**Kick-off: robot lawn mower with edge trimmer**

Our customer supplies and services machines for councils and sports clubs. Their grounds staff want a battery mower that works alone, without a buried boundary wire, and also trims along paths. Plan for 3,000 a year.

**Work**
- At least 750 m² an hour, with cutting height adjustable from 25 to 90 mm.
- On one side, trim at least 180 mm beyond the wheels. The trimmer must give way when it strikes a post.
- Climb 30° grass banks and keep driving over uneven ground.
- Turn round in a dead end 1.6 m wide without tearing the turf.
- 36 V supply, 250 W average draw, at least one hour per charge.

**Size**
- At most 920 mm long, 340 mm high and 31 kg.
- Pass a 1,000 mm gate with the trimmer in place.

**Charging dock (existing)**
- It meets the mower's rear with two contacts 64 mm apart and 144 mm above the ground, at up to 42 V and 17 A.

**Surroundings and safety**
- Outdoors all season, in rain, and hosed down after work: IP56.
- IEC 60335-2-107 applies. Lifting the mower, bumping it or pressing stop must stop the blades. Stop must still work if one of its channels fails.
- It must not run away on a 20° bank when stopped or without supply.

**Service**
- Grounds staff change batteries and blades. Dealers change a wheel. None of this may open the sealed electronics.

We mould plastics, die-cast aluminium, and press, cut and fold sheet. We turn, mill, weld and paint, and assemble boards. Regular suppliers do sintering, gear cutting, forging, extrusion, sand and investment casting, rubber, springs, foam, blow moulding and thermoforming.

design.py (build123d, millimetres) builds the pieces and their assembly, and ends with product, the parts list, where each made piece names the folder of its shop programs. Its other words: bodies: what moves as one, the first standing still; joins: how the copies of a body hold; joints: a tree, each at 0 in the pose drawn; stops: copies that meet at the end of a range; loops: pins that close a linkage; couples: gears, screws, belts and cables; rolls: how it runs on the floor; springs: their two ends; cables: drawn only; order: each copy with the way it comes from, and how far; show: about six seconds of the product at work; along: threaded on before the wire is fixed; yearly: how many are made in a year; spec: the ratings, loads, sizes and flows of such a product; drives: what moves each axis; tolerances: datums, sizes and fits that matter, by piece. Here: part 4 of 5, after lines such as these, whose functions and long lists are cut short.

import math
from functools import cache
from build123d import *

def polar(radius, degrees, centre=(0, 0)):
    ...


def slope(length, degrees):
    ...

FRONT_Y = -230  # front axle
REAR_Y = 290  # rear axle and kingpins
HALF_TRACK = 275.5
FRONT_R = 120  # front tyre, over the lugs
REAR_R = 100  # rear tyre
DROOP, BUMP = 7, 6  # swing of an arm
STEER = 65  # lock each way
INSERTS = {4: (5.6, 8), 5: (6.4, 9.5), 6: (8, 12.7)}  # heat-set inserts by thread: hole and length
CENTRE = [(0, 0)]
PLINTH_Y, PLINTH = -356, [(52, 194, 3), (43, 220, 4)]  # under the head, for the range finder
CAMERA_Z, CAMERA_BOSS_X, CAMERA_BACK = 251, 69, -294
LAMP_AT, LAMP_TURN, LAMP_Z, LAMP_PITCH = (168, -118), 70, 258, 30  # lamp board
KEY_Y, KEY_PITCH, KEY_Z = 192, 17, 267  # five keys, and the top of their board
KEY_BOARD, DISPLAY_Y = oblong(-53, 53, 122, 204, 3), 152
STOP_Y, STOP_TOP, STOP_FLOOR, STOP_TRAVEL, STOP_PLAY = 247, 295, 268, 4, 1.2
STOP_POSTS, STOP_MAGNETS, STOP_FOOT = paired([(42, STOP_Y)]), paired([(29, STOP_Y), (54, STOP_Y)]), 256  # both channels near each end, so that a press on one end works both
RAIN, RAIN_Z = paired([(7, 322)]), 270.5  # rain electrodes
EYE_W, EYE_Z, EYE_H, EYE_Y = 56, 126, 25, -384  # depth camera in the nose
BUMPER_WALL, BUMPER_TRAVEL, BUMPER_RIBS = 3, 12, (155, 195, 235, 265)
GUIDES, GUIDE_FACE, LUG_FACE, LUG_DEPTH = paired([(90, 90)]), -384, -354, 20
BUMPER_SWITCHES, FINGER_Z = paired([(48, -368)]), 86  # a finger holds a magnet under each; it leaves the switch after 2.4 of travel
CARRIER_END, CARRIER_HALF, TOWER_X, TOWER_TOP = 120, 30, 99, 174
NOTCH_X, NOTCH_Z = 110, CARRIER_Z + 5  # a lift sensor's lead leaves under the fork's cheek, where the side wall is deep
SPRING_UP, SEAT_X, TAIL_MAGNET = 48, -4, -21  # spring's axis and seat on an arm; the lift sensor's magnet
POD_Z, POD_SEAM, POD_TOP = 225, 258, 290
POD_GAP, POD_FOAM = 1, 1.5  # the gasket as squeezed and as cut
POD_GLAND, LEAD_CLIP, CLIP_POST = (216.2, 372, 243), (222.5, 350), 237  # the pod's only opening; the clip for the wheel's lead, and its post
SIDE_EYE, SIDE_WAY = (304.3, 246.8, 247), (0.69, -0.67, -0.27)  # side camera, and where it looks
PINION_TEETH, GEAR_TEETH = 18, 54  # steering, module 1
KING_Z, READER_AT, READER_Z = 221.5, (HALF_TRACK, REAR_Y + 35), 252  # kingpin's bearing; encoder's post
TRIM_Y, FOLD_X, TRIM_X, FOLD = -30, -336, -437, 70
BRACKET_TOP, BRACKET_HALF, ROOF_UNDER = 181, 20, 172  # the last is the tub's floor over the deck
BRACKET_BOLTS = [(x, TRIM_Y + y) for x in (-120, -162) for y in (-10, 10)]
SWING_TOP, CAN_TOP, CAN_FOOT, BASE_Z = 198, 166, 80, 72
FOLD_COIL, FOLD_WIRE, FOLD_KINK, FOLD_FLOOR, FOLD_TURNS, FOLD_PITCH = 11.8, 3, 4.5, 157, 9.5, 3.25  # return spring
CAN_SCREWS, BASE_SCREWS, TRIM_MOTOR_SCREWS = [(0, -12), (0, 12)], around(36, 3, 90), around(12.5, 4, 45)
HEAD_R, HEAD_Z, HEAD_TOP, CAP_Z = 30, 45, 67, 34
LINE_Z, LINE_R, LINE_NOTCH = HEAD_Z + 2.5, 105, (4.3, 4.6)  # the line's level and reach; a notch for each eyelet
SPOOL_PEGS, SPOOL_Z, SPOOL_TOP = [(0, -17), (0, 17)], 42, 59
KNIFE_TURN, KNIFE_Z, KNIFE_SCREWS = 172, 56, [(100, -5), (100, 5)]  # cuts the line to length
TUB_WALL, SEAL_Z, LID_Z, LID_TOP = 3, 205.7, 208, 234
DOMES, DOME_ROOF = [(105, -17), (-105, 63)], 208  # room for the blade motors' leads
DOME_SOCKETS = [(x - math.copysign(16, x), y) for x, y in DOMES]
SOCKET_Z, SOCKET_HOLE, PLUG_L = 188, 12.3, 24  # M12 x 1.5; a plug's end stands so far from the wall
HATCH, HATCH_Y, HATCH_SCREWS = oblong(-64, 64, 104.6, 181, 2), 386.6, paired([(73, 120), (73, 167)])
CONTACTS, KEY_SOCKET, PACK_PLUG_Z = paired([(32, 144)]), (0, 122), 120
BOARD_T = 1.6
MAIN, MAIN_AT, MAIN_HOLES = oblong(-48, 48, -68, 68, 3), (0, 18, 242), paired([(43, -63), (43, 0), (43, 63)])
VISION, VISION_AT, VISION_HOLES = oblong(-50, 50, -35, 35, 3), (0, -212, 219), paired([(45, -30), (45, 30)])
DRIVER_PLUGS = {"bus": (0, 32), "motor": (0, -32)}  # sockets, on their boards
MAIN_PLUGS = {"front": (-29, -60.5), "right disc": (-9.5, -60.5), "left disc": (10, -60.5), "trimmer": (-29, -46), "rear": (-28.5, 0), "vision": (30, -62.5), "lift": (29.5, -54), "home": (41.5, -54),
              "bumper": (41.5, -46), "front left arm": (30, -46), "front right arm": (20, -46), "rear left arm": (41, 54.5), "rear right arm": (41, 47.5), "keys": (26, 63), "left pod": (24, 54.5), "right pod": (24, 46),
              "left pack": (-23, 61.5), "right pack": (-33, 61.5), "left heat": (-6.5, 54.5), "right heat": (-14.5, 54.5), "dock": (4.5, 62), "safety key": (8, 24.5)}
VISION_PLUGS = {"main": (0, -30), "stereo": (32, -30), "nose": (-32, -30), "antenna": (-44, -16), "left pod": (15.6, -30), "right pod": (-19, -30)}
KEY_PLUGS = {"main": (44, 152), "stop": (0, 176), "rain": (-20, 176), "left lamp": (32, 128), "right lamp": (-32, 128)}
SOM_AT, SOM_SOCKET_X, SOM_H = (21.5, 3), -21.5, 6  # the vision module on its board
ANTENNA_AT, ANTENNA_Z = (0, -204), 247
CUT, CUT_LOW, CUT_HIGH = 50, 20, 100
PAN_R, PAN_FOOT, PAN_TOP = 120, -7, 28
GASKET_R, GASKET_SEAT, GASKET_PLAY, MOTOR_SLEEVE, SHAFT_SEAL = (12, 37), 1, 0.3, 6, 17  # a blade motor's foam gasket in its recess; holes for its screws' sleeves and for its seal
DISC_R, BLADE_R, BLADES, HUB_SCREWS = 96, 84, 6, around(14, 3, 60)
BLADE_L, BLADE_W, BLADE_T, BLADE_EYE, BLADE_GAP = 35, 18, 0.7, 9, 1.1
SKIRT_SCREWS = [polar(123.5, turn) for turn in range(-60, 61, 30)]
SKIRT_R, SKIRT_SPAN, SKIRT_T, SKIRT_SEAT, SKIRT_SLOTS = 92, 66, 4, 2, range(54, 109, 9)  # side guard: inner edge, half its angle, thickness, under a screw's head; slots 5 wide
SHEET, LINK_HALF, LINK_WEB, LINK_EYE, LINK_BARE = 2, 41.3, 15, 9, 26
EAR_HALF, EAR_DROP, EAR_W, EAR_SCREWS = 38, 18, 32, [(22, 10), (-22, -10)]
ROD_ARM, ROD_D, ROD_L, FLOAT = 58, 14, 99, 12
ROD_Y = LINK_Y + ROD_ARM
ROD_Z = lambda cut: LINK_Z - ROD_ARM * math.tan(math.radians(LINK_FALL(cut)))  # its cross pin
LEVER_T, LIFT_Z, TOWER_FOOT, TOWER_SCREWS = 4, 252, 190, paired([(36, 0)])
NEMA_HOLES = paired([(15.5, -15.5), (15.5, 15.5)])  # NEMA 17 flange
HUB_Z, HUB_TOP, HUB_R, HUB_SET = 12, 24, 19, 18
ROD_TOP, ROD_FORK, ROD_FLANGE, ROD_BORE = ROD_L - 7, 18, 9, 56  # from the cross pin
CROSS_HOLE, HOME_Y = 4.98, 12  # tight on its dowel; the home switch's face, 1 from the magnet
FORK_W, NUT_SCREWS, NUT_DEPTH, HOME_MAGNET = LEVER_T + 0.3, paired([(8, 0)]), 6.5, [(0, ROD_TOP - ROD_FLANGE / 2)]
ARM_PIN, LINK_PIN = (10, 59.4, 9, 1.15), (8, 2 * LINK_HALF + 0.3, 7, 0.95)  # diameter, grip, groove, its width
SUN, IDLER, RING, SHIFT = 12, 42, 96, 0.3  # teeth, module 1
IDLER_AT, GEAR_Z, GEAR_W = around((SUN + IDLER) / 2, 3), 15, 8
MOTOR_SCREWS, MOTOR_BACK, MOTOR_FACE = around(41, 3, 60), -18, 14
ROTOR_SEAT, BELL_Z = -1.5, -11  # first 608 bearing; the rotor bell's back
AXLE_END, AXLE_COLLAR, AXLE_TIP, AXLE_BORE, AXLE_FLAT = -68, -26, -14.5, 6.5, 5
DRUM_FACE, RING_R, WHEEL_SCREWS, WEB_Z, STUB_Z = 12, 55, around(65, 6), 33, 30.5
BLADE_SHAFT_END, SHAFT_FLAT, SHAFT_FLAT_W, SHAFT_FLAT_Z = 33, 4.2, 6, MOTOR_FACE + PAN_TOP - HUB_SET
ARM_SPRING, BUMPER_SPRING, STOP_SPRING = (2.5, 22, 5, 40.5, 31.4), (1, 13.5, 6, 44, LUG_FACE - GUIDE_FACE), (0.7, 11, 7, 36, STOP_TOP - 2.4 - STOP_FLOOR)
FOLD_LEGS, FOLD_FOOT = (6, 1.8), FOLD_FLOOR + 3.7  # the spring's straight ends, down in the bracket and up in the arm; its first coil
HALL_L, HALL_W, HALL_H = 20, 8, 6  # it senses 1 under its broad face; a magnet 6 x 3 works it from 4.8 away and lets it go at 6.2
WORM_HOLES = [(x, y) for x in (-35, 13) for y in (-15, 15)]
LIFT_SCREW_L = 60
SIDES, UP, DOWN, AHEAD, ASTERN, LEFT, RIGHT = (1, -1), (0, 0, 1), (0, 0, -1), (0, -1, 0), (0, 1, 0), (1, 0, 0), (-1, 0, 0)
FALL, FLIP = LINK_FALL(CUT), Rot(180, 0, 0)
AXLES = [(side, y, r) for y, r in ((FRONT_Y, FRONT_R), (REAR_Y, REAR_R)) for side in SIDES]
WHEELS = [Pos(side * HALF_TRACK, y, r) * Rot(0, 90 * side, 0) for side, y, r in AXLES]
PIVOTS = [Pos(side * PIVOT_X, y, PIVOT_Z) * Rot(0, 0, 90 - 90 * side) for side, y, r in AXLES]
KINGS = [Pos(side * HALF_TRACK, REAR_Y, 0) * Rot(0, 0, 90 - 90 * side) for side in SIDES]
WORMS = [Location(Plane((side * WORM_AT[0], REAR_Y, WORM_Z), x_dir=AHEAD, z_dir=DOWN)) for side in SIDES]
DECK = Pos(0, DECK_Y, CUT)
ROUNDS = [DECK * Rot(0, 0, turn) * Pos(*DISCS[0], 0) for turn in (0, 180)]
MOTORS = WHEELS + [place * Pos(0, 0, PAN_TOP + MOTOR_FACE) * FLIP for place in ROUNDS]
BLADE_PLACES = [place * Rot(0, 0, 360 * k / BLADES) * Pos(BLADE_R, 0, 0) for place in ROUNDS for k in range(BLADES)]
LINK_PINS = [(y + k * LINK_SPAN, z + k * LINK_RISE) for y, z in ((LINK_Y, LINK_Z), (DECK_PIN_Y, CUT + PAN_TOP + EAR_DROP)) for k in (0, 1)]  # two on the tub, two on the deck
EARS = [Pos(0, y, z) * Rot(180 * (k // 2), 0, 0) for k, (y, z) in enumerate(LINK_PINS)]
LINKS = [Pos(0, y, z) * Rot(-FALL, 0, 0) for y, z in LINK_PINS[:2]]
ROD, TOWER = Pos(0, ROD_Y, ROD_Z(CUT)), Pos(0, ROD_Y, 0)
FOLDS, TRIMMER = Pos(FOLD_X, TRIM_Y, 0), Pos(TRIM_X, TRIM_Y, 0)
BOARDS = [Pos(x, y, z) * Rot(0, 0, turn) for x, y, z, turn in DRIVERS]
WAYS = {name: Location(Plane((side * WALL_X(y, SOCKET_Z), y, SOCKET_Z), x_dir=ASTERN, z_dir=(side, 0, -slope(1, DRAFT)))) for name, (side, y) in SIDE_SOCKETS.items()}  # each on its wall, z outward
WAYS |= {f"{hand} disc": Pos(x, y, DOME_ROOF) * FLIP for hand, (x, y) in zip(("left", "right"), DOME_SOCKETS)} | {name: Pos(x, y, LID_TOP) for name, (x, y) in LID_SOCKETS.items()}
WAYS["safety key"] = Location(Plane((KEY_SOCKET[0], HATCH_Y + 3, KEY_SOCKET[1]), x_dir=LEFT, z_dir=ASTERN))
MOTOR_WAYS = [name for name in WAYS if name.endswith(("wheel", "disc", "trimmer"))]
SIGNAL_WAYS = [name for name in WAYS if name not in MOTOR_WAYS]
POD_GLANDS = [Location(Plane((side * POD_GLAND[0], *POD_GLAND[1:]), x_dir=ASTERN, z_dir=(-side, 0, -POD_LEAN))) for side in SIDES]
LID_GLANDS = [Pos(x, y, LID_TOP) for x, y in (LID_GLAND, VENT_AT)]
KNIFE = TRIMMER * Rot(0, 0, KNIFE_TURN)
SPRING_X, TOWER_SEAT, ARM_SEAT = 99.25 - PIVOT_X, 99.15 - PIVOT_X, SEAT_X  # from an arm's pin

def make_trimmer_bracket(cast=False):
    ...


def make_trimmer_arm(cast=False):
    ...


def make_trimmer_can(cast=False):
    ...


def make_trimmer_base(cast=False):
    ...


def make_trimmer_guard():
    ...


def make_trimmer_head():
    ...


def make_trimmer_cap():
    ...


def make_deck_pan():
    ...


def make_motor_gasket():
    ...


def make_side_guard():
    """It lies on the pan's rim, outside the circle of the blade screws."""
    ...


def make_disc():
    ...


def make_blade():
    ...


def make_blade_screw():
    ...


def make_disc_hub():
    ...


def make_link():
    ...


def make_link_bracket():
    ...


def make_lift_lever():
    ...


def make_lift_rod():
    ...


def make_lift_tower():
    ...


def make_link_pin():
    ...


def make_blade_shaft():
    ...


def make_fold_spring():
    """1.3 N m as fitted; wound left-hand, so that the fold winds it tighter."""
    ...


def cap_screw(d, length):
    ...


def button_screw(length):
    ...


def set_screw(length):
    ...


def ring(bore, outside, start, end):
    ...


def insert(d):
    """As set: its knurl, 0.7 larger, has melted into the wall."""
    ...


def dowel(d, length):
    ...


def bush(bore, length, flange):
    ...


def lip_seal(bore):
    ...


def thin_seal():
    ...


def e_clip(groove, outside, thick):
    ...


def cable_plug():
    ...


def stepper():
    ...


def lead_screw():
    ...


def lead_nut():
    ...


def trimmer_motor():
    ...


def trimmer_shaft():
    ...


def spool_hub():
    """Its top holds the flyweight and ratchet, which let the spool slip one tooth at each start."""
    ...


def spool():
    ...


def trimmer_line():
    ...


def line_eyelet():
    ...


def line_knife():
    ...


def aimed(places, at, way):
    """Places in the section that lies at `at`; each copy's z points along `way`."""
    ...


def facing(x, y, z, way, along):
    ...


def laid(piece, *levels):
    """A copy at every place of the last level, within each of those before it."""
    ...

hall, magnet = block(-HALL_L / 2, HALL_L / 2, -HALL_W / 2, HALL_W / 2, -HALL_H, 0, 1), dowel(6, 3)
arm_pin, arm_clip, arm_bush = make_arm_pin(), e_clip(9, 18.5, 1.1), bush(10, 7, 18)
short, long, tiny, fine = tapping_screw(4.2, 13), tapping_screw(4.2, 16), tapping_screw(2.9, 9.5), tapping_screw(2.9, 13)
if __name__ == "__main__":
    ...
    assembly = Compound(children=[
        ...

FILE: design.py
        *laid(button_screw(35), WHEELS, aimed(WHEEL_SCREWS, WEB_Z + 5.5, UP)),  # Wheel screw

        *laid(make_deck_pan(), DECK),  # Deck pan
        *laid(make_side_guard(), ROUNDS),  # Side guard
        *laid(short, ROUNDS, aimed(SKIRT_SCREWS, PAN_FOOT - SKIRT_SEAT, DOWN)),  # Side guard screw
        *laid(make_motor_gasket(), ROUNDS, Pos(0, 0, PAN_TOP - (GASKET_SEAT + POD_FOAM) / 2)),  # Motor gasket
        *laid(thin_seal(), MOTORS[4:], Pos(0, 0, MOTOR_FACE)),  # Blade shaft seal
        *laid(ring(4.3, MOTOR_SLEEVE, 0, 3), MOTORS[4:], aimed(MOTOR_SCREWS, MOTOR_FACE, UP)),  # Blade motor sleeve
        *laid(make_blade_shaft(), MOTORS[4:]),  # Blade shaft
        *laid(cable_plug(), MOTORS[4:], Pos(0, 0, AXLE_COLLAR + 1.5) * FLIP),  # Cable plug
        *laid(ring(4.3, 9, 0, 0.8), MOTORS[4:], aimed(MOTOR_SCREWS, MOTOR_FACE + 3, UP)),  # Blade motor washer
        *laid(cap_screw(4, 40), MOTORS[4:], aimed(MOTOR_SCREWS, MOTOR_FACE + 3.8, UP)),  # Blade motor screw
        *laid(make_disc_hub(), ROUNDS),  # Disc hub
        *laid(set_screw(12), ROUNDS, aimed([(0, HUB_SET)], SHAFT_FLAT + 12, LEFT)),  # Hub set screw
        *laid(make_disc(), ROUNDS),  # Disc
        *laid(cap_screw(4, 12), ROUNDS, aimed(HUB_SCREWS, HUB_Z - 3, DOWN)),  # Disc screw
        *laid(insert(4), BLADE_PLACES, Pos(0, 0, BLADE_GAP) * FLIP),  # Blade insert
        *laid(make_blade(), BLADE_PLACES),  # Blade
        *laid(make_blade_screw(), BLADE_PLACES, FLIP),  # Blade screw
        *laid(make_link(), LINKS),  # Link
        *laid(make_link_bracket(), EARS),  # Link bracket
        *laid(short, EARS, aimed(EAR_SCREWS, EAR_DROP - SHEET, DOWN)),  # Link bracket screw
        *laid(bush(8, 5.5, 15), EARS, aimed(CENTRE, EAR_HALF, LEFT) + aimed(CENTRE, -EAR_HALF, RIGHT)),  # Link bush
        *laid(make_link_pin(), aimed(LINK_PINS, -LINK_PIN[1] / 2, RIGHT)),  # Link pin
        *laid(e_clip(7, 14, 0.9), [Pos(LINK_PIN[1] / 2, y, z) * Rot(0, 90, 0) * Rot(0, 0, 180) for y, z in LINK_PINS]),  # Link clip
        *laid(make_lift_lever(), LINKS[0] * Location(Plane.YZ.offset(-LEVER_T / 2))),  # Lift lever
        *laid(make_lift_rod(), ROD),  # Lift rod
        *laid(dowel(5, 14), ROD, aimed(CENTRE, -7, LEFT)),  # Cross pin
        *laid(lead_nut(), ROD * Pos(0, 0, ROD_TOP)),  # Lead nut
        *laid(cap_screw(3, 8), ROD, aimed(NUT_SCREWS, ROD_TOP + 3.5, UP)),  # Lead nut screw
        *laid(magnet, ROD, aimed(HOME_MAGNET, 8, ASTERN)),  # Home magnet
        *laid(lip_seal(14), TOWER * Pos(0, 0, ROOF_UNDER + 7) * FLIP),  # Rod seal
        *laid(bush(14, 12, 22), TOWER * Pos(0, 0, ROOF_UNDER + 21)),  # Rod bush
        *laid(make_lift_tower(), TOWER),  # Lift tower
        *laid(short, TOWER, aimed(TOWER_SCREWS, TOWER_FOOT + 3, UP)),  # Tower screw
        *laid(stepper(), TOWER * Pos(0, 0, LIFT_Z) * FLIP),  # Lift motor
        *laid(lead_screw(), TOWER * Pos(0, 0, LIFT_Z) * FLIP),  # Lead screw
        *laid(cap_screw(3, 6), TOWER, aimed(NEMA_HOLES, LIFT_Z - 3, DOWN)),  # Lift motor screw
        *laid(hall, facing(0, ROD_Y + HOME_Y, LIFT_Z - 3 - HALL_L / 2, AHEAD, UP)),  # Home switch

        *laid(make_trimmer_bracket()),  # Trimmer bracket
        *laid(insert(5), aimed(BRACKET_BOLTS, ROOF_UNDER, DOWN)),  # Bracket insert
        *laid(cap_screw(5, 12), aimed(BRACKET_BOLTS, ROOF_UNDER - 3, DOWN)),  # Bracket screw
        *laid(arm_bush, FOLDS, [Pos(0, 0, BRACKET_TOP), Pos(0, 0, SWING_TOP - 58.3) * FLIP]),  # Fold bush
        *laid(make_fold_spring(), FOLDS),  # Fold spring
        *laid(make_trimmer_arm(), FOLDS),  # Trimmer arm
        *laid(make_trimmer_can(), TRIMMER),  # Trimmer can
        *laid(cap_screw(4, 10), TRIMMER, aimed(CAN_SCREWS, CAN_TOP - 2.4, DOWN)),  # Can screw
        *laid(ring(5, 9, CAN_TOP - 4, CAN_TOP + 1), TRIMMER),  # Can grommet
        *laid(make_trimmer_base(), TRIMMER),  # Trimmer base
        *laid(trimmer_motor(), TRIMMER),  # Trimmer motor
        *laid(trimmer_shaft(), TRIMMER),  # Trimmer shaft
        *laid(cap_screw(3, 8), TRIMMER, aimed(TRIM_MOTOR_SCREWS, BASE_Z, DOWN)),  # Trimmer motor screw
        *laid(make_trimmer_guard(), TRIMMER),  # Trimmer guard
        *laid(cap_screw(3, 16), TRIMMER, aimed(BASE_SCREWS, BASE_Z - 2.5, DOWN)),  # Trimmer guard screw
        *laid(make_trimmer_head(), TRIMMER),  # Trimmer head
        *laid(spool_hub(), TRIMMER),  # Spool hub
        *laid(spool(), TRIMMER),  # Spool
        *laid(trimmer_line(), TRIMMER),  # Trimmer line
        *laid(line_eyelet(), TRIMMER, [facing(0, 0, LINE_Z, way, UP) for way in (LEFT, RIGHT)]),  # Line eyelet
        *laid(line_knife(), KNIFE),  # Line knife
        *laid(tiny, KNIFE, aimed(KNIFE_SCREWS, KNIFE_Z - 1, DOWN)),  # Knife screw
        *laid(make_trimmer_cap(), TRIMMER),  # Trimmer cap
        *laid(cap_screw(4, 12), TRIMMER * Pos(0, 0, HEAD_Z - 2.5) * FLIP),  # Cap screw
    ])


def cable(d, *way, finish="black rubber"):
    """A cable by its corners, each rounded to 3.1 diameters; a body's name says what carries the corners after it."""
    corners, body = [], "frame"
    for item in way:
        if isinstance(item, str):
            body = item
        else:
            corners.append((body, Vector(item)))
    legs = [b - a for (_, a), (_, b) in zip(corners, corners[1:])]
    needs = [0, *[slope(3.1 * d, a.get_angle(b) / 2) for a, b in zip(legs, legs[1:])], 0]
    share = [min(1, (leg.length - 0.1) / max(a + b, 0.1)) for leg, a, b in zip(legs, needs, needs[1:])]
    stations = [(*corners[0], legs[0])]
    for k, (body, corner) in enumerate(corners[1:-1]):
        reach = needs[k + 1] * min(share[k], share[k + 1])
        stations += [(body, corner + leg.normalized() * reach * end, leg) for leg, end in ((legs[k], -1), (legs[k + 1], 1))]
    stations.append((*corners[-1], legs[-1]))
    return {"d": d, "finish": finish, "through": [[body, [round(c, 1) for c in at], [round(c, 3) for c in leg.normalized()]] for body, at, leg in stations]}


def rising(board, plug, to):
    """A cable's end in a board's socket, and its first corner at the height `to`."""
    at = (board * Pos(*plug, BOARD_T + 1)).position
    return [tuple(at), (at.X, at.Y, to)]


def handed(side, *way):
    return [p if isinstance(p, str) else (side * p[0], *p[1:]) for p in way]


main = lambda name, to=273: rising(Pos(*MAIN_AT), MAIN_PLUGS[name], to)
driver = lambda k, name, to=225: rising(BOARDS[k], DRIVER_PLUGS[name], to)
vision = lambda name, to=200: rising(Pos(*VISION_AT) * FLIP, VISION_PLUGS[name], to)[::-1]
keys = lambda name: (*KEY_PLUGS[name], KEY_Z - BOARD_T - 3)
astern = lambda x: [(x, 104, 273), (x, 104, 237), (x, 158, 237)]  # off the main board, over the rear link's house
ahead = lambda x, z: [(x, -73, 273), (x, -73, z)]  # off the main board, down behind the lift
along = lambda place, *heights: [tuple((place * Pos(0, 0, z)).position) for z in heights]
inside = lambda name, to=-26: along(WAYS[name], to, -5)  # a corner, and the back of a panel socket
outside = lambda name, to=42: along(WAYS[name], PLUG_L - 2, to)  # the end of its plug, and a corner
LEADS_Z = -19  # where a motor cable's sheath ends

cables = [
    cable(5, *main("front"), *ahead(-42, 200), (-50, -130, 200), (-50, -230, 196), *driver(1, "bus", 165)[::-1]),
    cable(5, *driver(1, "bus", 155), *driver(0, "bus", 155)[::-1]),
    cable(5, *main("right disc"), *ahead(-10, 224), *driver(5, "bus")[::-1]),
    cable(5, *main("trimmer"), *ahead(-29, 214), (-118, -88, 218), *driver(6, "bus")[::-1]),
    cable(5, *main("left disc"), *ahead(5, 216), (63, -66, 216), (63, 98, 222), *driver(4, "bus", 222)[::-1]),
    cable(4, *main("vision"), *ahead(16, 205), (50, -76, 205), (50, -150, 200), *vision("main")),
    cable(3, *main("lift", 262), (14, -60, 262), (0, -68, LIFT_Z + 28.5), (0, ROD_Y + 16, LIFT_Z + 28.5)),
    cable(2, *main("home", 262), (24, -62, 262), (24, -62, 184), (0, -66, 184), (0, ROD_Y + 19, 184), (0, ROD_Y + HOME_Y + HALL_H / 2, LIFT_Z - 3 - HALL_L)),
    cable(3, *main("keys", 268), *astern(24), (48, 162, 214), (96, 142, 212), *inside("keys", -22)),
    cable(3, *outside("keys", 40), (80, 140, 274), (66, DISPLAY_Y, 261), keys("main")),
    cable(3, (20, CAMERA_BACK, CAMERA_Z), (20, -275, CAMERA_Z), (84, -240, 258), (86, -170, 273), *outside("stereo", 39)[::-1]),
    cable(3, *vision("stereo")[::-1], *inside("stereo", -34)),
    cable(2, (0, PLINTH_Y + 11.5, 210), (0, -325, 210), (0, -325, CAMERA_Z - 11)),
    cable(3, (-10, EYE_Y + 22, 141), (-10, -345, 141), (-66, -326, 218), (-88, -250, 250), (-86, -170, 273), *outside("nose", 39)[::-1]),
    cable(3, *vision("nose")[::-1], *inside("nose", -34)),
    *[cable(1.8, (-41, ANTENNA_AT[1] + y, ANTENNA_Z + 1), (-56, ANTENNA_AT[1] + 12 + y, ANTENNA_Z + 1), (-68 + y, -150, 273), *along(LID_GLANDS[0] * Pos(*polar(1.3, 120 * k), 0), 39, -34), *end)
      for k, (y, end) in enumerate([(-3, vision("antenna")), *[(y, [(-3, y - 206, z) for z in (200, VISION_AT[2] - BOARD_T - SOM_H)]) for y in (0, 5)]])],  # RTK, 4G and Wi-Fi
    cable(2, *[(x, y, 94) for x, y in ((-44, BUMPER_SWITCHES[0][1] + HALL_W / 2), (-36, -322), (38, -322), (46, BUMPER_SWITCHES[0][1] + HALL_W / 2))]),
    cable(2, (42, BUMPER_SWITCHES[0][1] + HALL_W / 2, 94), (30, -335, 90), (0, -335, 88), (0, -335, 130), (70, -324, 216), (90, -250, 246), (78, -150, 273), *outside("bumper", 39)[::-1]),
    cable(2, *main("bumper", 262), (30, -66, 262), (30, -73, 206), *inside("bumper")),
    cable(2, *main("safety key"), *astern(0), (0, 196, 218), (0, 370.8, 205), (0, 370.8, KEY_SOCKET[1]), inside("safety key")[1]),
    *[cable(2, (x, y - HALL_L / 2, 261), (x, 214, 261), (x / 8, 186, 261), keys("stop")) for x, y in STOP_MAGNETS],
    cable(5, *driver(6, "motor"), (-150, 30, 225), *inside("trimmer", -29.5)),
    cable(5, *outside("trimmer", 46), (-255, 3, 168), (-325, 3, 165), "trimmer fold", (-403, 25, 158), (-403, TRIM_Y + 2, 158), (-403, TRIM_Y + 2, 190), (TRIM_X, TRIM_Y, 190), (TRIM_X, TRIM_Y, BASE_Z + 65))]
for j, side in enumerate(SIDES):
    hand, (x, y), (u, v) = ("left", "right")[j], DOMES[j], DOME_SOCKETS[j]
    gland_in = along(POD_GLANDS[j], -12)[0]
    cables += [
        *[cable(d, *main(f"{hand} {plug}"), *astern(-4 - 10 * j - x), *handed(side, (x, 196, 220), (x, 370.8, 205), (x, 370.8, 168), (x + 8, 372, 140), (x + 10, 372, PACK_PLUG_Z + 3)), finish=finish)
          for plug, d, x, finish in (("heat", 2, 11, "black rubber"), ("pack", 3, 14, "red rubber"), ("pack", 3, 18, "black rubber"))],
        cable(3.5, *main("dock"), *astern(4 + 4 * side), (side * 5, 196, 218), *handed(side, (7, 370.8, 205), (7, 370.8, 168), (3, HATCH_Y - 5.9, CONTACTS[0][1]), (CONTACTS[0][0] - 14, HATCH_Y - 5.9, CONTACTS[0][1])),
              finish=("red rubber", "black rubber")[j]),
        cable(5, *main("rear", 274), *astern(-40), *driver(2 + j, "bus", 227)[::-1]),
        cable(5, *driver(j, "motor", SOCKET_Z + 1.4), inside(f"front {hand} wheel")[1]),
        cable(5, *outside(f"front {hand} wheel"), *handed(side, (158, -200, 170), f"front {hand} arm", (166, -204, 124), (188, FRONT_Y, FRONT_R), (HALF_TRACK + LEADS_Z, FRONT_Y, FRONT_R))),
        cable(5, *driver(2 + j, "motor"), *handed(side, (56, 235, 222), (56, 290, 194)), *inside(f"rear {hand} wheel", -34)),
        cable(5, *outside(f"rear {hand} wheel"), *handed(side, f"rear {hand} arm", (170, 350, 200), (196, LEAD_CLIP[1] + 10, POD_Z - 3.8), (278, LEAD_CLIP[1] + 10, POD_Z - 3.8), f"{hand} steering", (278, 329, 213),
                                                         (242, 329, 213), (218.5, 301.5, 205), (218.5, 301.5, 142), (218.5, 322, 124), (180, 322, 124), (180, REAR_Y, REAR_R), (HALF_TRACK + LEADS_Z, REAR_Y, REAR_R))),
        cable(4, *main(f"{hand} pod"), *astern(40 - 27 * j), *handed(side, (42, 190, 220), (48, 300, 208)), *inside(f"{hand} pod", -40)),
        cable(2, *vision(f"{hand} pod")[::-1], *handed(side, (50, -150, 204), (50, -78, 204), *ahead(34, 208)[::-1], *astern(34), (38, 188, 222), (44, 298, 210)), *inside(f"{hand} pod", -44)),
        cable(5, *outside(f"{hand} pod"), *handed(side, (146, 384, 205), f"rear {hand} arm"), *along(POD_GLANDS[j], 48), gland_in),
        cable(3, f"rear {hand} arm", gland_in, *handed(side, (239.5, 376, 243), (239.5, 388, 243), (239.5, 388, 268))),
        cable(2, f"rear {hand} arm", gland_in, *handed(side, (240, 368, 243), (260, 340, 240), (262, 336, 254.5), (HALF_TRACK - 3, READER_AT[1] + 5, 254.5))),
        cable(2, f"rear {hand} arm", gland_in, *handed(side, (239.5, 368, 240), (250, 338, 234), (290, 336, 234), (302.5, 312, 234), (302.5, 275, 234), (290, 261, 234), (290, 261, 252),
                                                       tuple(Vector(SIDE_EYE) - Vector(SIDE_WAY) * 9))),
        cable(5, *driver(4 + j, "motor", 228), *inside(f"{hand} disc", -20)),
        cable(5, *outside(f"{hand} disc", 40), (x + side * 42, y, 168), "deck", (x + side * 42, y + 2, 136), (x, y + 2, 136), (x, y + 2, CUT + PAN_TOP + MOTOR_FACE - LEADS_Z)),
        *[cable(2, *handed(side, (CARRIER_END - 3.3 - HALL_H, axle + way * 5, 92), (100, axle + way * 5, 91), (100, axle + way * 15, NOTCH_Z - 1.5), (NOTCH_X, axle + way * 20, NOTCH_Z - 1.5),
                           (NOTCH_X, axle + way * 38, NOTCH_Z - 1.5), (NOTCH_X, axle + way * 38, 158), (122, port + 8, 178)), *outside(f"{end} {hand} arm", 34)[::-1])
          for end, axle, way, port in (("front", FRONT_Y, 1, -228), ("rear", REAR_Y, -1, 235))],
        cable(2, *main(f"front {hand} arm", 262), (28, -60, 262), *handed(side, (34, -74, 210), (62, -90, 204), (62, -200, 200)), *inside(f"front {hand} arm")),
        cable(2, *main(f"rear {hand} arm"), *astern(45 - 27 * j), *handed(side, (50, 190, 222), (66, 222, 214)), *inside(f"rear {hand} arm", -22)),
        *[cable(1.3, *handed(side, (LAMP_AT[0] - 3, LAMP_AT[1] + 1 + y, LAMP_Z - BOARD_T - 3), (140 + y, -100, 254), (120 + y, 90, 262), (60, 116 + y, 261)), keys(f"{hand} lamp"), finish=finish)
          for y, finish in ((1, "red rubber"), (-1, "black rubber"))],
        cable(1.5, *handed(side, (RAIN[0][0], RAIN[0][1] - 1, RAIN_Z - 10), (RAIN[0][0], 290, 256)), (-26 + side, 270, 256), (-26 + side, 200, 257), keys("rain")),
        cable(1.6, "trimmer", *[(TRIM_X + side * r, TRIM_Y, LINE_Z) for r in (19, LINE_R)], finish="#d9d9d0 plastic")]  # an end of the cutting line
for place, body in zip(MOTORS, ("front left arm", "front right arm", "left steering", "right steering", "deck", "deck")):  # each motor's cable fans out behind the rotor to the stator's pads
    cables += [cable(1.3, body, *[tuple((place * Pos(*polar(r, turn), z)).position) for r, z in ((1.5, LEADS_Z), (1.5, BELL_Z - 1.9), (28, BELL_Z - 1.9))]) for turn in (-60, 0, 60)]


def some(k, names):
    """The k-th set of copies, from 0: some(1, "Axle, 2 Pin") is Axle-2, Pin-3 and Pin-4."""
    copies = []
    for name in names.split(", "):
        first, _, rest = name.partition(" ")
        count, name = (int(first), rest) if first.isdigit() else (1, name)
        copies += [f"{name}-{k * count + i + 1}" for i in range(count)]
    return copies


def held(k, names, host, how):
    return [[copy, host if "-" in host else some(k, host)[0], how] for copy in some(k, names)]


def put(k, names, way=None, travel=40, **more):
    return {"put": [names] if names[0] == "@" else some(k, names), **({"from": list(way), "travel": travel} if way else {}), **more}


def group(name, *steps):
    return {"group": name, "steps": list(steps)}


def back(way):
    return tuple(-c for c in way)


def outward(place):
    return tuple(round(c, 4) for c in (place * Pos(0, 0, 1)).position - place.position)


def kind_of(name):
    """Which of the two codings a way through the wall has, and its number among them."""
    return ("Motor", MOTOR_WAYS.index(name)) if name in MOTOR_WAYS else ("Signal", SIGNAL_WAYS.index(name))


def socket_steps(names, travel):
    steps = []
    for name in names:
        (kind, k), way, out = kind_of(name), list(WAYS).index(name), outward(WAYS[name])
        steps += [put(way, "Socket seal", back(out), 10), put(k, f"{kind} socket", back(out), travel), put(way, "Socket nut", out, travel)]
    return steps


def plug_steps(names):
    return [put(k, f"{kind} plug", outward(WAYS[name]), 12) for name in names for kind, k in [kind_of(name)]]


def point(place, x=0, y=0, z=0):
    return [round(c, 2) for c in (place * Pos(x, y, z)).position]


def hinge(name, on, at, axis, swing=None, **more):
    return {"name": name, "type": "hinge", "on": on, "moves": name, "at": at, "axis": list(axis), **({"range": list(swing)} if swing else {}), **more}


def slide(name, at, axis, stroke, **more):
    return {"name": name, "type": "slide", "on": "frame", "moves": name, "at": at, "axis": list(axis), "range": [round(c, 2) for c in stroke], **more}


def unit(name, material, finish, grams, *threads, **more):
    listed = [{"male": male, "d": d, "pitch": pitch, "from": [x, y, start], "to": [x, y, end]} for male, d, pitch, places, start, end in threads for x, y in places]
    return {"bought": name, "material": material, "finish": finish, "grams": grams, **({"threads": listed} if listed else {}), **more}


SILVER, BLACK, GREY, RED = "#b9bcc0 paint", "black plastic", "#4a4d52 plastic", "#d8321e plastic"
MADE = {
    ("ASA", SILVER): "Shell, Mudguard",
    ("ASA", BLACK): "Nose, Left pod cover, Right pod cover, Trimmer guard",
    ("ASA", GREY): "Wheel trim",
    ("ASA", RED): "Camera frame, Stop button",
    ("PC", "#111214 plastic"): "Top panel, Visor",
    ("PC", "clear"): "Display glass, Camera glass",
    ("PC", RED): "Left lens, Right lens",
    ("PP-GF30", BLACK): "Tub, Lid, Hatch, Deck pan, Side guard",
    ("PC-ABS", GREY): "Bumper",
    ("PA6-GF30", BLACK): "Front rim, Rear rim, Disc, Lift tower, Trimmer head",
    ("PA6-GF30", RED): "Trimmer cap",
    ("acetal (POM)", "white plastic"): "Idler",
    ("silicone", "black rubber"): "Lid seal, Keypad",
    ("foam", "black rubber"): "Hatch gasket, Pod gasket, Motor gasket",
    ("rubber NR", "black rubber"): "Front tyre, Rear tyre",
    ("aluminium A380", "aluminium"): "Motor housing, Motor cover, Spider",
    ("aluminium A380", "black paint"): "Carrier, Left rear arm, Right rear arm, Drum",
    ("aluminium A380", "#4a4d52 paint"): "Front arm",
    ("aluminium A380", SILVER): "Knuckle, Trimmer bracket, Trimmer arm, Trimmer can, Trimmer base",
    ("aluminium 6061-T6", "aluminium"): "Disc hub",
    ("sintered steel", "steel"): "Rotor bell, Ring gear, Steering gear, Steering pinion",
    ("alloy steel 42CrMo4", "steel"): "Pinion shaft",
    ("stainless steel 303", "stainless steel"): "Axle, Kingpin, Blade shaft, Lift rod",
    ("stainless steel 304", "stainless steel"): "Arm pin, Link pin, Blade screw, Bumper spring, Stop spring, Fold spring",
    ("stainless steel 420", "stainless steel"): "Blade",
    ("spring steel", "black paint"): "Arm spring, Right arm spring",
    ("steel DC01", "zinc steel"): "Link, Link bracket",
    ("mild steel S235", "zinc steel"): "Lift lever",
    ("brass C260", "nickel"): "Dock contact",
    ("FR4", "green"): "Driver board, Main board, Vision board, Key board, Lamp board",
}
STANDARD = {
    "TAPPING 2.9x9.5": "Driver screw, Main board screw, Vision board screw, Antenna screw, Stereo camera screw, Lamp screw, Key board screw, Knife screw",
    "TAPPING 2.9x13": "Nose camera screw",
    "TAPPING 4.2x13": "Hatch screw, Stop screw, Nose screw, Link bracket screw, Tower screw, Side guard screw",
    "TAPPING 4.2x16": "Lid screw, Shell screw, Pod screw",
    "TAPPING 4.2x60": "Mudguard screw",
    "ISO4762 M3x6": "Lift motor screw",
    "ISO4762 M3x8": "Lead nut screw, Trimmer motor screw",
    "ISO4762 M3x10": "Reader screw",
    "ISO4762 M3x16": "Trimmer guard screw",
    "ISO4762 M4x8": "Lead clip screw",
    "ISO4762 M4x10": "Worm screw, Can screw",
    "ISO4762 M4x12": "Disc screw, Cap screw",
    "ISO4762 M4x40": "Blade motor screw",
    "ISO4762 M4x50": "Hub motor screw",
    "ISO4762 M5x12": "Bracket screw",
    "ISO4762 M6x12": "Axle screw",
    "ISO4762 M6x16": "Carrier screw",
    "ISO7380 M4x35": "Wheel screw",
    "ISO4026 M4x12": "Hub set screw",
    "ISO4032 M5": "Contact nut",
    "ISO4035 M5": "Stud nut",
    "ISO4035 M12x1.5": "Gland nut, Socket nut",
    "ISO7089 M4": "Blade motor washer",
    "ISO7089 M5": "Contact washer",
    "ISO2338 5x14": "Cross pin",
    "ISO2338 6x16": "Idler pin",
    "ISO2338 12x14": "Stub axle",
    "DIN6799 7": "Link clip",
    "DIN6799 9": "Arm clip",
    "MAGNET 6x3": "Stop magnet, Bumper magnet, Tail magnet, Home magnet",
    "ORING 5x1.5": "Contact seal",
    "ORING 12x1": "Socket seal",
    "ORING 111x2": "Drum seal",
    "GLAND M12": "Gland",
}
FRAMELESS, WORM_GEAR = "frameless brushless motor 70 x 10, bore 40, 36 V, 0.75 N m, Hall sensors, solder pads", "worm gear motor 24 V 30 rpm, 1.8 N m, 58 x 40, shaft 8 mm"
STEPPER, SPINNER = "lead screw stepper motor 17 x 34, Tr8 x 2, 60 long, 1.3 A", "brushless motor 42 x 62, 36 V 95 W, 6000 rpm, Hall sensors"
ENCODER = "magnetic encoder ring and reader 26, bore 17, absolute 14 bit, 5 V"
HALL = "Hall switch 20 x 8 x 6, sealed, 5 V, works at 39 mT, lets go at 24 mT"
KING_BEARING, SPOOL = "double-row angular contact ball bearing 3203-2RS, 17 x 40 x 17.5", "self-feeding trimmer spool 50 x 28, with centrifugal ratchet"
MOTOR_LEAD, SIGNAL_LEAD = "keyed, IP67, 3 poles of 20 A and 6 for signals", "keyed, IP67, 12 poles of 2 A"
BEARING_SIZES = {"Rotor": 608, "Wheel": 6001}
UNITS = {
    **{f"{name} bearing {ring}": {"bought": f"BEARING {size}-2RS", "material": "steel", "finish": "steel"} for name, size in BEARING_SIZES.items() for ring in ("inner", "outer")},
    "Kingpin bearing inner": unit(KING_BEARING, "steel", "steel", 34),
    "Kingpin bearing outer": unit(KING_BEARING, "steel", "steel", 62),
    **{f"{name} insert": unit(f"heat-set insert M{d}, {INSERTS[d][1]} long, for a {INSERTS[d][0]} hole", "brass", "brass", grams, (False, d, pitch, CENTRE, 0, -INSERTS[d][1]))
       for name, d, pitch, grams in (("Blade", 4, 0.7, 1), ("Bracket", 5, 0.8, 1.3), ("Carrier", 6, 1, 2.8), ("Bumper", 6, 1, 2.8))},
    **{f"{kind} socket": unit(f"sealed panel socket M12 x 1.5, rear mounted, {poles}", "nylon and brass", BLACK, 5, (True, 12, 1.5, CENTRE, -TUB_WALL, 7)) for kind, poles in (("Motor", MOTOR_LEAD), ("Signal", SIGNAL_LEAD))},
    **{f"{kind} plug": unit(f"moulded push-and-click plug 9.8, {poles}", "nylon and brass", BLACK, 4) for kind, poles in (("Motor", MOTOR_LEAD), ("Signal", SIGNAL_LEAD))},
    "Safety key": unit("bridging plug with a grip, keyed, IP67, 4 A", "nylon and brass", RED, 4),
    "Pack plug": unit("battery plug, keyed, 2 poles of 30 A and 2 for the thermistor", "nylon and brass", BLACK, 7),
    "Contact lug": unit("bare ring terminal 4 mm2, M5", "copper, tinned", "nickel", 1.6),
    "Lock washer": unit("spring lock washer M5, DIN 127 B, 5.1 x 9.2 x 1.2", "zinc steel", "zinc steel", 0.36),
    "Stator": unit(FRAMELESS, "laminated silicon steel", "steel", 89.2),
    "Stator windings": unit(FRAMELESS, "copper, potted", "copper", 102.9),
    "Stator sensors": unit(FRAMELESS, "copper wire in ptfe, glass-epoxy board", "green", 2.88),
    "Rotor": unit(FRAMELESS, "steel ring with neodymium magnets", "nickel", 71.6),
    "Worm gearbox": unit(WORM_GEAR, "zinc", "zinc", 230, (False, 4, 0.7, WORM_HOLES, 0, -6)),
    "Worm motor": unit(WORM_GEAR, "steel", "zinc steel", 160),
    "Worm tags": unit(WORM_GEAR, "brass", "brass", 0.2),
    "Worm shaft": unit(WORM_GEAR, "steel", "steel", 18.7),
    "Lift motor": unit(STEPPER, "laminated steel", "black paint", 214, (False, 3, 0.5, NEMA_HOLES, 0, -4.5)),
    "Lead screw": unit(STEPPER, "stainless steel 304", "rolled steel", 23, (True, 8, 2, CENTRE, 3, LIFT_SCREW_L)),
    "Lead nut": unit(STEPPER, "brass", "brass", 14, (False, 8, 2, CENTRE, -10, 5)),
    "Trimmer motor": unit(SPINNER, "steel", "black paint", 400, (False, 3, 0.5, TRIM_MOTOR_SCREWS, BASE_Z + 3, BASE_Z + 9)),
    "Trimmer shaft": unit(SPINNER, "steel", "steel", 31, (False, 4, 0.7, CENTRE, HEAD_Z, HEAD_Z + 12)),
    "Spool hub": unit(SPOOL, "acetal and steel", BLACK, 14),
    "Spool": unit(SPOOL, "acetal", BLACK, 9),
    "Trimmer line": unit("trimmer line 1.6 mm, 3 m", "nylon", "#d9d9d0 plastic", 6.9),
    "Line eyelet": unit("trimmer eyelet, bore 2.4", "hardened steel", "nickel", 0.4),
    "Line knife": unit("trimmer line cut-off blade 18 x 14 x 1", "stainless steel 420", "stainless steel", 3.2),
    "Encoder ring": unit(ENCODER, "steel with a ferrite rim", "steel", 10),
    "Encoder reader": unit(ENCODER, "plastic, potted", BLACK, 4),
    "Battery": unit("lithium-ion battery pack 36 V 4 Ah, fast-charge cells for 9 A in and 20 A out, with protection board and thermistor", "18650 cells in a plastic case", BLACK, 1050),
    "Stereo camera": unit("stereo camera module with infrared lamp, 5 V 2.5 W", "aluminium and glass", BLACK, 120),
    "Range finder": unit("time-of-flight range sensor, sealed, 5 V 0.5 W", "plastic and glass", BLACK, 9),
    "Nose camera": unit("depth camera module IP67, 5 V 1.5 W", "aluminium and glass", "#111214 plastic", 48),
    "Side camera": unit("camera module IP67, 12 mm, 5 V 0.5 W", "aluminium and glass", "#111214 plastic", 4),
    "Antenna": unit("RTK, 4G and Wi-Fi patch antenna 84 mm, three U.FL leads", "ceramic on a board", "green", 85),
    "Vision module": unit("vision computer module 10 TOPS with 4G, eSIM and Wi-Fi, two U.FL sockets, 5 V 4 W", "circuit board under a shield", "nickel", 32),
    "Heat sink": unit("heat sink 40 x 40 x 16, self-adhesive", "aluminium", "black paint", 26),
    "Display": unit("LCD module 128 x 64, 3.3 V 0.2 W", "glass and plastic", BLACK, 28),
    "Rain electrode": {"bought": "TAPPING 2.9x13", "material": "stainless steel 316", "finish": "stainless steel"},
    "Stop washer": unit("large washer ISO 7093, 4.3 x 12 x 1", "stainless steel 304", "stainless steel", 0.8),
    "Screw plug": unit("rubber blanking plug 10.5 x 6", "rubber", "black rubber", 0.6),
    "Axle cable seal": unit("silicone cable seal for a 6.5 mm hole, 5 mm cable", "silicone", "black rubber", 0.13),
    "Vent plug": unit("membrane vent plug M12 x 1.5", "nylon", BLACK, 2, (True, 12, 1.5, CENTRE, 0, -10)),
    "Cable plug": unit("rubber cable bush for a 14 mm hole, 5 mm cable", "rubber", "black rubber", 1.8),
    "Can grommet": unit("rubber cable bush for a 9 mm hole, 5 mm cable", "rubber", "black rubber", 0.3),
    "Cable tie": unit("cable tie 3.6 x 140, nylon, 180 N", "pa66", BLACK, 0.71, flexible=True),
    "Lead clip": unit("nylon cable clip 5 mm, M4", "pa66", BLACK, 0.6),
    "Bumper buffer": unit("push-in rubber buffer 12 x 8, for a 6 mm hole", "rubber", "black rubber", 1.2),
    "Bumper guide": unit("shoulder screw 8 x 50, M6, ISO 7379, 12.9", "steel", "blackened steel", 27, (True, 6, 1, CENTRE, -2.6, -11)),
    "Kingpin circlip": unit("shaft circlip DIN 471 17 x 1, groove 16.2 x 1.1", "spring steel", "blackened steel", 0.82, flexible=True),
    "Knuckle circlip": unit("shaft circlip DIN 471 20 x 1.2, groove 19 x 1.3", "spring steel", "zinc steel", 1.3, flexible=True),
    "Rotor circlip": unit("bore circlip DIN 472 22 x 1, groove 23 x 1.1", "spring steel", "blackened steel", 1.1, flexible=True),
    "Blade motor sleeve": unit("spacer sleeve 4.3 x 6 x 3", "stainless steel 304", "stainless steel", 0.3),
    "Blade shaft seal": unit("rotary shaft seal 10 x 17 x 3, nbr", "rubber NBR", "black rubber", 0.9),
    "Axle seal": unit("rotary shaft seal 12 x 22 x 7, type AS, nbr", "rubber NBR", "black rubber", 3),
    "Rod seal": unit("rod wiper seal 14 x 22 x 7, nbr", "rubber NBR", "black rubber", 2.5),
    "Link bush": unit("flanged plain bush 8 x 10 x 5.5, flange 15, plastic", "acetal", GREY, 0.37),
    "Rod bush": unit("flanged plain bush 14 x 16 x 12, flange 22, plastic", "acetal", GREY, 1.08),
    **dict.fromkeys(["Arm bush", "Fold bush"], unit("flanged plain bush 10 x 12 x 7, flange 18, plastic", "acetal", GREY, 0.56)),
    **dict.fromkeys(["Tower buffer", "Arm buffer"], unit("rubber buffer 15 x 13, stud M4 x 4.5", "rubber", "black rubber", 4, (True, 4, 0.7, CENTRE, 0, -4.5))),
    **dict.fromkeys(["Bumper switch", "Home switch"], unit(f"{HALL}, NPN, conducts while its magnet is there", "plastic, potted", BLACK, 2)),
    "Lift switch": unit("linear Hall sensor 20 x 8 x 6, sealed, 3.3 V, ratiometric to 80 mT", "plastic, potted", BLACK, 2),
    "Stop switch": unit(f"{HALL}, PNP, normally closed", "plastic, potted", BLACK, 2),
}

CORNERS, HANDS = ("front left", "front right", "rear left", "rear right"), ("left", "right")
STATOR = "Motor housing, Motor cover, Stator, Stator windings, Stator sensors, 2 Rotor bearing outer, Rotor circlip"
ROTOR = "Rotor, Rotor bell, 2 Rotor bearing inner"
HUB = STATOR + ", Spider, 3 Idler pin, Stub axle, 3 Hub motor screw, Axle, Axle cable seal, 2 Axle screw, 2 Wheel bearing inner"
ARM_SPRINGS = ("Arm spring", "Right arm spring")
bodies, joins, joints, couples, drives, stops, springs, built = {"frame": []}, [], [], [], [], [], [], []

# The six motors
for k, place in enumerate(MOTORS):
    out = outward(place)
    shaft = some(k, "Pinion shaft") if k < 4 else some(k - 4, "Blade shaft")
    joins += held(k, "Stator", "Motor housing", "glue") + held(k, "Rotor", "Rotor bell", "glue") + held(k, "2 Rotor bearing outer", "Motor housing", "press")
    joins += held(k, "Rotor bell, 2 Rotor bearing inner", shaft[0], "press") + held(k, "Rotor circlip", "Motor housing", "snap")
    built += [
        group(f"rotor {k + 1}", put(k, "Rotor bell"), put(k, "Rotor", out, 20)),
        group(f"motor {k + 1}", put(k, "Motor housing"), *[put(2 * k + i, "Rotor bearing inner, Rotor bearing outer", back(out)) for i in (0, 1)], put(k, "Rotor circlip", back(out)),
              put(k, "Stator, Stator windings, Stator sensors", back(out)), {"put": shaft, "from": list(out), "travel": 30}, put(k, f"@rotor {k + 1}", back(out)))]

# Suspension, steering and wheels
for k, (corner, (side, y, r)) in enumerate(zip(CORNERS, AXLES)):
    out, j, hand, end = (side, 0, 0), k % 2, HANDS[k % 2].title(), corner.split()[0].title()
    arm, wheel, rotor, carrier = f"{corner} arm", f"{corner} wheel", f"{corner} rotor", f"Carrier-{k // 2 + 1}"
    casting = f"Front arm-{k + 1}" if k < 2 else f"{hand} rear arm-1"
    bodies[arm] = [casting, *some(k, "2 Arm bush, Arm buffer, Tail magnet")]
    joins += held(k, "2 Arm bush", casting, "press") + held(k, "Tail magnet", casting, "glue") + held(k, "Lift switch", carrier, "glue")
    joints.append(hinge(arm, "frame", point(PIVOTS[k]), (0, -side, 0), (-DROOP, BUMP)))
    stops += [{"joint": arm, "at": -DROOP, "between": [casting, carrier]}, {"joint": arm, "at": BUMP, "between": some(k, "Arm buffer, Tower buffer")}]
    springs.append({"copy": f"{ARM_SPRINGS[j]}-{k // 2 + 1}", "from": ["frame", point(PIVOTS[k], SPRING_X, 0, SPRING_UP)], "to": [arm, point(PIVOTS[k], SPRING_X + ARM_SPRING[4], 0, SPRING_UP)]})
    if k < 2:
        mount = arm
    else:
        mount, worm = f"{HANDS[j]} steering", f"{HANDS[j]} worm"
        bodies[arm] += [f"{hand} pod cover-1", *some(j + 1, "Gland"), *some(j + 2, "Gland nut")]
        bodies[arm] += some(j, "Kingpin bearing outer, Encoder reader, Reader screw, Worm gearbox, Worm motor, Worm tags, 3 Worm screw, Side camera, Pod gasket, 2 Pod screw, Lead clip, Lead clip screw")
        bodies[mount] = some(j, "Knuckle, Kingpin, Kingpin bearing inner, Steering gear, Kingpin circlip, Knuckle circlip, Encoder ring, Mudguard, 2 Mudguard screw, 2 Cable tie")
        bodies[worm] = some(j, "Worm shaft, Steering pinion")
        joins += held(j, "Kingpin bearing outer", casting, "press") + held(j, "Side camera", casting, "glue") + held(j, "Steering pinion", "Worm shaft", "glue")
        joins += held(j, "Knuckle, Kingpin bearing inner", "Kingpin", "press") + held(j, "Encoder ring", "Kingpin", "glue") + held(j, "Kingpin circlip, Knuckle circlip", "Kingpin", "snap")
        joins += held(j, "2 Cable tie", "Knuckle", "tie")
        joints += [hinge(mount, arm, point(KINGS[j], z=KING_Z), UP, (-STEER, STEER)), hinge(worm, arm, point(WORMS[j]), UP)]
        couples.append({"follows": worm, "drive": mount, "ratio": -GEAR_TEETH / PINION_TEETH, "between": some(j, "Steering pinion, Steering gear")})
        drives.append({"joint": mount, "by": some(j, "Worm gearbox, Worm shaft"), "rated": 5, "peak": 8, "speed": 48, "brake": True})
        built += [
            group(f"steering motor {j + 1}", put(j, "Worm gearbox, Worm motor, Worm tags, Worm shaft"), put(j, "Steering pinion", DOWN, 20)),
            group(f"pod {j + 1}", {"put": [casting]}, put(2 * k, "Arm bush", (0, side, 0), 10), put(2 * k + 1, "Arm bush", (0, -side, 0), 10), put(k, "Arm buffer, Tail magnet", back(out), 10),
                  put(j + 1, "Gland", outward(POD_GLANDS[j]), 15), put(j + 2, "Gland nut", back(outward(POD_GLANDS[j])), 12),
                  put(j, "Side camera", (side * SIDE_WAY[0], *SIDE_WAY[1:]), 20), put(j, "Kingpin bearing inner, Kingpin bearing outer", DOWN, 30),
                  put(j, "Kingpin", DOWN, 50), put(j, "Steering gear", UP), put(j, "Kingpin circlip", UP, 30), put(j, "Encoder ring", UP, 30), put(j, "Encoder reader", UP, 30),
                  put(j, "Reader screw", UP, 30), put(j, f"@steering motor {j + 1}", UP), put(j, "3 Worm screw", DOWN),
                  put(j, "Knuckle", DOWN, 25), put(j, "Knuckle circlip", DOWN, 10),  # the press bears on the kingpin's top while the pod is open
                  put(j, "Pod gasket", UP, 50), put(0, f"{hand} pod cover", UP), put(j, "2 Pod screw", DOWN, 70), put(j, "Mudguard", AHEAD, 60), put(j, "2 Mudguard screw", ASTERN, 65))]
    bodies[mount] += some(k, HUB)
    bodies[wheel] = some(k, "Drum, Drum seal, Axle seal, Ring gear, 2 Wheel bearing outer, Wheel trim, 6 Wheel screw") + some(j, f"{end} rim, {end} tyre")
    bodies[rotor] = some(k, ROTOR + ", Pinion shaft")
    joints += [hinge(wheel, mount, point(WHEELS[k]), LEFT), hinge(rotor, mount, point(WHEELS[k]), LEFT)]
    for i, (u, v) in enumerate(IDLER_AT):
        idler = f"{corner} idler {i + 1}"
        bodies[idler] = some(3 * k + i, "Idler")
        joints.append(hinge(idler, mount, point(WHEELS[k], u, v, GEAR_Z), LEFT))
        couples.append({"follows": idler, "drive": wheel, "ratio": RING / IDLER, "between": [*bodies[idler], *some(k, "Ring gear")]})
    couples.append({"follows": rotor, "drive": f"{corner} idler 1", "ratio": -IDLER / SUN, "between": [*some(k, "Pinion shaft"), *some(3 * k, "Idler")]})
    drives.append({"joint": wheel, "by": some(k, "Stator, Rotor"), "rated": 5.7, "peak": 15, "speed": round(math.degrees(600 / r))})
    joins += held(k, "3 Idler pin, Stub axle", "Spider", "press") + held(k, "Axle", "Motor cover", "press") + held(k, "Axle seal", "Drum", "press") + held(k, "Axle cable seal", "Axle", "press")
    joins += held(j, f"{end} tyre", f"{end} rim", "glue")
    joins += held(2 * k, "Wheel bearing outer", f"Drum-{k + 1}", "press") + held(2 * k + 1, "Wheel bearing outer", f"{end} rim-{j + 1}", "press")
    built += [
        group(f"axle {k + 1}", put(k, "Motor cover"), put(k, "Axle", back(out), 15), put(k, "Axle cable seal", back(out), 10)),
        group(f"spider {k + 1}", put(k, "Spider"), put(k, "3 Idler pin, Stub axle", out, 20)),
        group(f"drum {k + 1}", put(k, "Drum"), put(k, "Axle seal", out, 60), put(2 * k, "Wheel bearing inner, Wheel bearing outer", out, 55), put(k, "Drum seal", out, 10)),
        group(f"rim {k + 1}", put(j, f"{end} rim"), put(j, f"{end} tyre", back(out), 90), put(2 * k + 1, "Wheel bearing inner, Wheel bearing outer", back(out), 85)),
        group(f"wheel {k + 1}", put(k, f"@motor {k + 1}"), put(k, f"@axle {k + 1}", back(out), 15), put(k, "3 Idler", out, 15), put(k, f"@spider {k + 1}", out, 20), put(k, "3 Hub motor screw", out, 60),
              put(k, f"@drum {k + 1}", back(out), 90), put(k, "Ring gear", out, 30), put(k, f"@rim {k + 1}", out, 90), put(k, "Wheel trim", out, 10), put(k, "6 Wheel screw", out))]
    if k < 2:
        built.append(group(f"arm {k + 1}", {"put": [casting]}, put(2 * k, "Arm bush", (0, side, 0), 10), put(2 * k + 1, "Arm bush", (0, -side, 0), 10), put(k, "Arm buffer, Tail magnet", back(out), 10)))
for c, limb in enumerate(("arm", "pod")):
    steps = [put(c, "Carrier"), put(c, "2 Lift switch", DOWN, 20)]
    for j, out in enumerate((LEFT, RIGHT)):
        k = 2 * c + j
        steps += [put(k, "Tower buffer", out, 20), put(c, ARM_SPRINGS[j], out, 60), put(k, f"@{limb} {j + 1}", out, 60), put(k, "Arm pin", AHEAD, 70), put(k, "Arm clip", UP, 20)]
    built.append(group(f"carrier {c + 1}", *steps))

# Deck, discs and lift
bodies["lift"], bodies["lead screw"], bodies["lever"] = some(0, "Lift rod, Cross pin, Lead nut, 2 Lead nut screw, Home magnet"), ["Lead screw-1"], ["Lift lever-1"]
bodies["float"], bodies["rear link"] = ["Link-1"], ["Link-2"]
bodies["deck"] = some(0, "Deck pan, 2 Side guard, 10 Side guard screw, 2 Cable plug, 2 Motor gasket, 2 Blade shaft seal, 6 Blade motor sleeve, 6 Blade motor washer, 6 Blade motor screw")
bodies["deck"] += some(4, STATOR) + some(5, STATOR) + some(1, "2 Link bracket, 4 Link bracket screw, 4 Link bush, 2 Link pin, 2 Link clip")
pins = [[0, round(y, 2), z] for y, z in LINK_PINS]
joints += [slide("lift", point(ROD), UP, (ROD_Z(CUT_LOW) - ROD_Z(CUT), ROD_Z(CUT_HIGH) - ROD_Z(CUT)), after={"float": 0}), hinge("lead screw", "frame", point(TOWER, z=LIFT_Z), UP), hinge("lever", "frame", pins[0], LEFT),
           hinge("float", "lever", pins[0], LEFT, (0, FLOAT), after={"lift": 0}, holds_by="load"), hinge("deck", "float", pins[2], LEFT), hinge("rear link", "frame", pins[1], LEFT)]
couples.append({"follows": "lead screw", "drive": "lift", "ratio": -360 / 2, "between": ["Lead screw-1", "Lead nut-1"], "unit": True})
drives.append({"joint": "lift", "by": ["Lift motor-1", "Lead screw-1"], "rated": 120, "peak": 120, "speed": 8, "brake": True})
stops.append({"joint": "float", "at": 0, "between": ["Link-1", "Lift lever-1"]})  # the deck only rests on the lever
joins += held(0, "Cross pin", "Lift rod", "press") + held(0, "Home switch", "Lift tower", "glue") + held(0, "Home magnet", "Lift rod", "glue")
for j, hand in enumerate(HANDS):
    disc = f"{hand} disc"
    bodies[disc] = some(4 + j, ROTOR) + some(j, "Blade shaft, Disc hub, Hub set screw, Disc, 3 Disc screw, 6 Blade insert, 6 Blade screw")
    joints.append(hinge(disc, "deck", point(ROUNDS[j]), UP))
    drives.append({"joint": disc, "by": some(4 + j, "Stator, Rotor"), "rated": 0.75, "peak": 2.1, "speed": 2600 * 6})
    joins += held(j, "6 Blade insert", "Disc", "press") + held(j, "Cable plug", f"Motor cover-{j + 5}", "press") + held(j, "Blade shaft seal, 3 Blade motor sleeve", "Deck pan-1", "press")
    for i in range(BLADES * j, BLADES * (j + 1)):
        bodies[f"blade {i + 1}"] = some(i, "Blade")
        joints.append(hinge(f"blade {i + 1}", disc, point(BLADE_PLACES[i]), UP))
    built.append(group(disc, put(j, "Disc"), put(j, "6 Blade insert", DOWN, 10), put(j, "6 Blade", DOWN, 10), put(j, "6 Blade screw", DOWN, 15)))
for k in range(4):
    joins += held(k, "2 Link bush", "Link bracket", "press")
    built.append(group(f"ear {k + 1}", put(k, "Link bracket"), put(2 * k, "Link bush", LEFT, 10), put(2 * k + 1, "Link bush", RIGHT, 10)))
built += [
    group("deck", put(0, "Deck pan"), put(0, "2 Blade shaft seal, 6 Blade motor sleeve, 2 Motor gasket", UP, 15),
          put(0, "@motor 5", UP), put(0, "@motor 6", UP), put(2, "2 Motor cover", UP, 15), put(0, "2 Cable plug", UP, 15), put(0, "6 Blade motor washer", DOWN), put(0, "6 Blade motor screw", DOWN, 70),
          put(0, "2 Disc hub", DOWN), put(0, "Hub set screw", LEFT, 15), put(1, "Hub set screw", RIGHT, 15), put(0, "@left disc", DOWN, 20), put(0, "@right disc", DOWN, 20), put(0, "6 Disc screw", DOWN, 30),
          put(0, "2 Side guard", DOWN, 10), put(0, "10 Side guard screw", DOWN, 20), put(0, "@ear 3", UP, 20), put(0, "@ear 4", UP, 20), put(1, "4 Link bracket screw", UP)),
    group("rod", put(0, "Lift rod"), put(0, "Lead nut", UP, 15), put(0, "2 Lead nut screw", UP, 15), put(0, "Home magnet", ASTERN, 10)),
    group("tower", put(0, "Lift tower"), put(0, "Lift motor, Lead screw", UP, 70), put(0, "4 Lift motor screw", DOWN, 70), put(0, "Home switch", DOWN, 70)),
    group("front link", put(0, "Link"), put(0, "@ear 1", UP), put(0, "Lift lever", DOWN, 60), put(0, "Link pin", RIGHT, 90), put(0, "Link clip", DOWN, 20)),
    group("rear link", put(1, "Link"), put(0, "@ear 2", UP), put(1, "Link pin", RIGHT, 90), put(1, "Link clip", DOWN, 20))]

# Trimmer, bumper and stop button
bodies["trimmer fold"] = some(0, "Trimmer arm, Trimmer can, Can grommet, 2 Can screw, Trimmer base, Trimmer motor, 4 Trimmer motor screw, Trimmer guard, 3 Trimmer guard screw, Line knife, 2 Knife screw") + some(4, "Arm pin, Arm clip")
bodies["trimmer"], bodies["spool"] = some(0, "Trimmer shaft, Trimmer head, Spool hub, 2 Line eyelet, Trimmer cap, Cap screw"), some(0, "Spool, Trimmer line")
bodies["bumper"] = some(0, "Bumper, 2 Bumper insert, 2 Bumper guide, 2 Bumper buffer, 2 Bumper magnet")
bodies["stop button"] = some(0, "Stop button, 4 Stop magnet, 2 Stop washer, 2 Stop screw")
joints += [hinge("trimmer fold", "frame", point(FOLDS, z=BRACKET_TOP), DOWN, (0, FOLD)), hinge("trimmer", "trimmer fold", point(TRIMMER, z=BASE_Z), DOWN),
           hinge("spool", "trimmer", point(TRIMMER, z=SPOOL_Z), DOWN, holds_by=["Spool-1", "Spool hub-1"]),
           slide("bumper", [0, GUIDE_FACE, GUIDES[0][1]], ASTERN, (0, BUMPER_TRAVEL)), slide("stop button", [0, STOP_Y, STOP_FLOOR], DOWN, (0, STOP_TRAVEL))]
drives.append({"joint": "trimmer", "by": ["Trimmer motor-1", "Trimmer shaft-1"], "rated": 0.15, "peak": 0.45, "speed": 6000 * 6})
stops += [{"joint": "trimmer fold", "at": at, "between": ["Trimmer arm-1", "Trimmer bracket-1"]} for at in (0, FOLD)]
stops += [{"joint": "bumper", "at": 0, "between": ["Bumper guide-1", "Nose-1"]}, {"joint": "bumper", "at": BUMPER_TRAVEL, "between": ["Bumper buffer-1", "Nose-1"]},
          {"joint": "stop button", "at": 0, "between": ["Stop washer-1", "Shell-1"]}, {"joint": "stop button", "at": STOP_TRAVEL, "between": ["Stop button-1", "Shell-1"]}]
springs += [{"copy": f"Bumper spring-{k + 1}", "from": ["bumper", [x, GUIDE_FACE, z]], "to": ["frame", [x, LUG_FACE, z]]} for k, (x, z) in enumerate(GUIDES)]
springs += [{"copy": f"Stop spring-{k + 1}", "from": ["frame", [x, y, STOP_FLOOR]], "to": ["stop button", [x, y, STOP_FLOOR + STOP_SPRING[4]]]} for k, (x, y) in enumerate(STOP_POSTS)]
springs.append({"copy": "Fold spring-1", "from": ["frame", point(FOLDS, FOLD_COIL, FOLD_KINK, FOLD_FOOT - FOLD_KINK - FOLD_LEGS[0])],
                "to": ["trimmer fold", point(FOLDS, -FOLD_COIL, FOLD_KINK, FOLD_FOOT + FOLD_TURNS * FOLD_PITCH + FOLD_KINK + FOLD_LEGS[1])]})
joins += held(0, "2 Fold bush", "Trimmer bracket", "press") + held(0, "Can grommet", "Trimmer can", "press")
joins += held(0, "Trimmer line", "Spool", "linked") + held(0, "2 Bumper insert, 2 Bumper buffer", "Bumper", "press") + held(0, "2 Bumper magnet", "Bumper", "glue")
joins += held(0, "4 Stop magnet", "Stop button", "glue") + held(0, "2 Bumper switch", "Nose", "glue") + held(0, "Display", "Key board", "solder")
joins += held(0, "Vision module", "Vision board", "solder") + held(0, "Heat sink", "Vision module", "glue")
joins += held(0, "Top panel, Display glass, Visor, Left lens, Right lens, 4 Stop switch", "Shell", "glue") + held(0, "Camera frame, Camera glass, Range finder", "Visor", "glue")
joins += held(0, "8 Carrier insert, 4 Bracket insert, Rod bush, Rod seal", "Tub", "press") + held(0, "6 Screw plug", "Top panel-1", "press")  # the inserts in plastics are knurled and set hot
joins += [[f"{kind} plug-{k + 1}", f"{kind} socket-{k + 1}", "press"] for kind, k in map(kind_of, list(WAYS)[:-1])] + [["Safety key-1", f"Signal socket-{len(SIGNAL_WAYS)}", "press"]]
joins += held(0, "Pack plug", "Battery", "press") + held(1, "Pack plug", "Battery", "press")
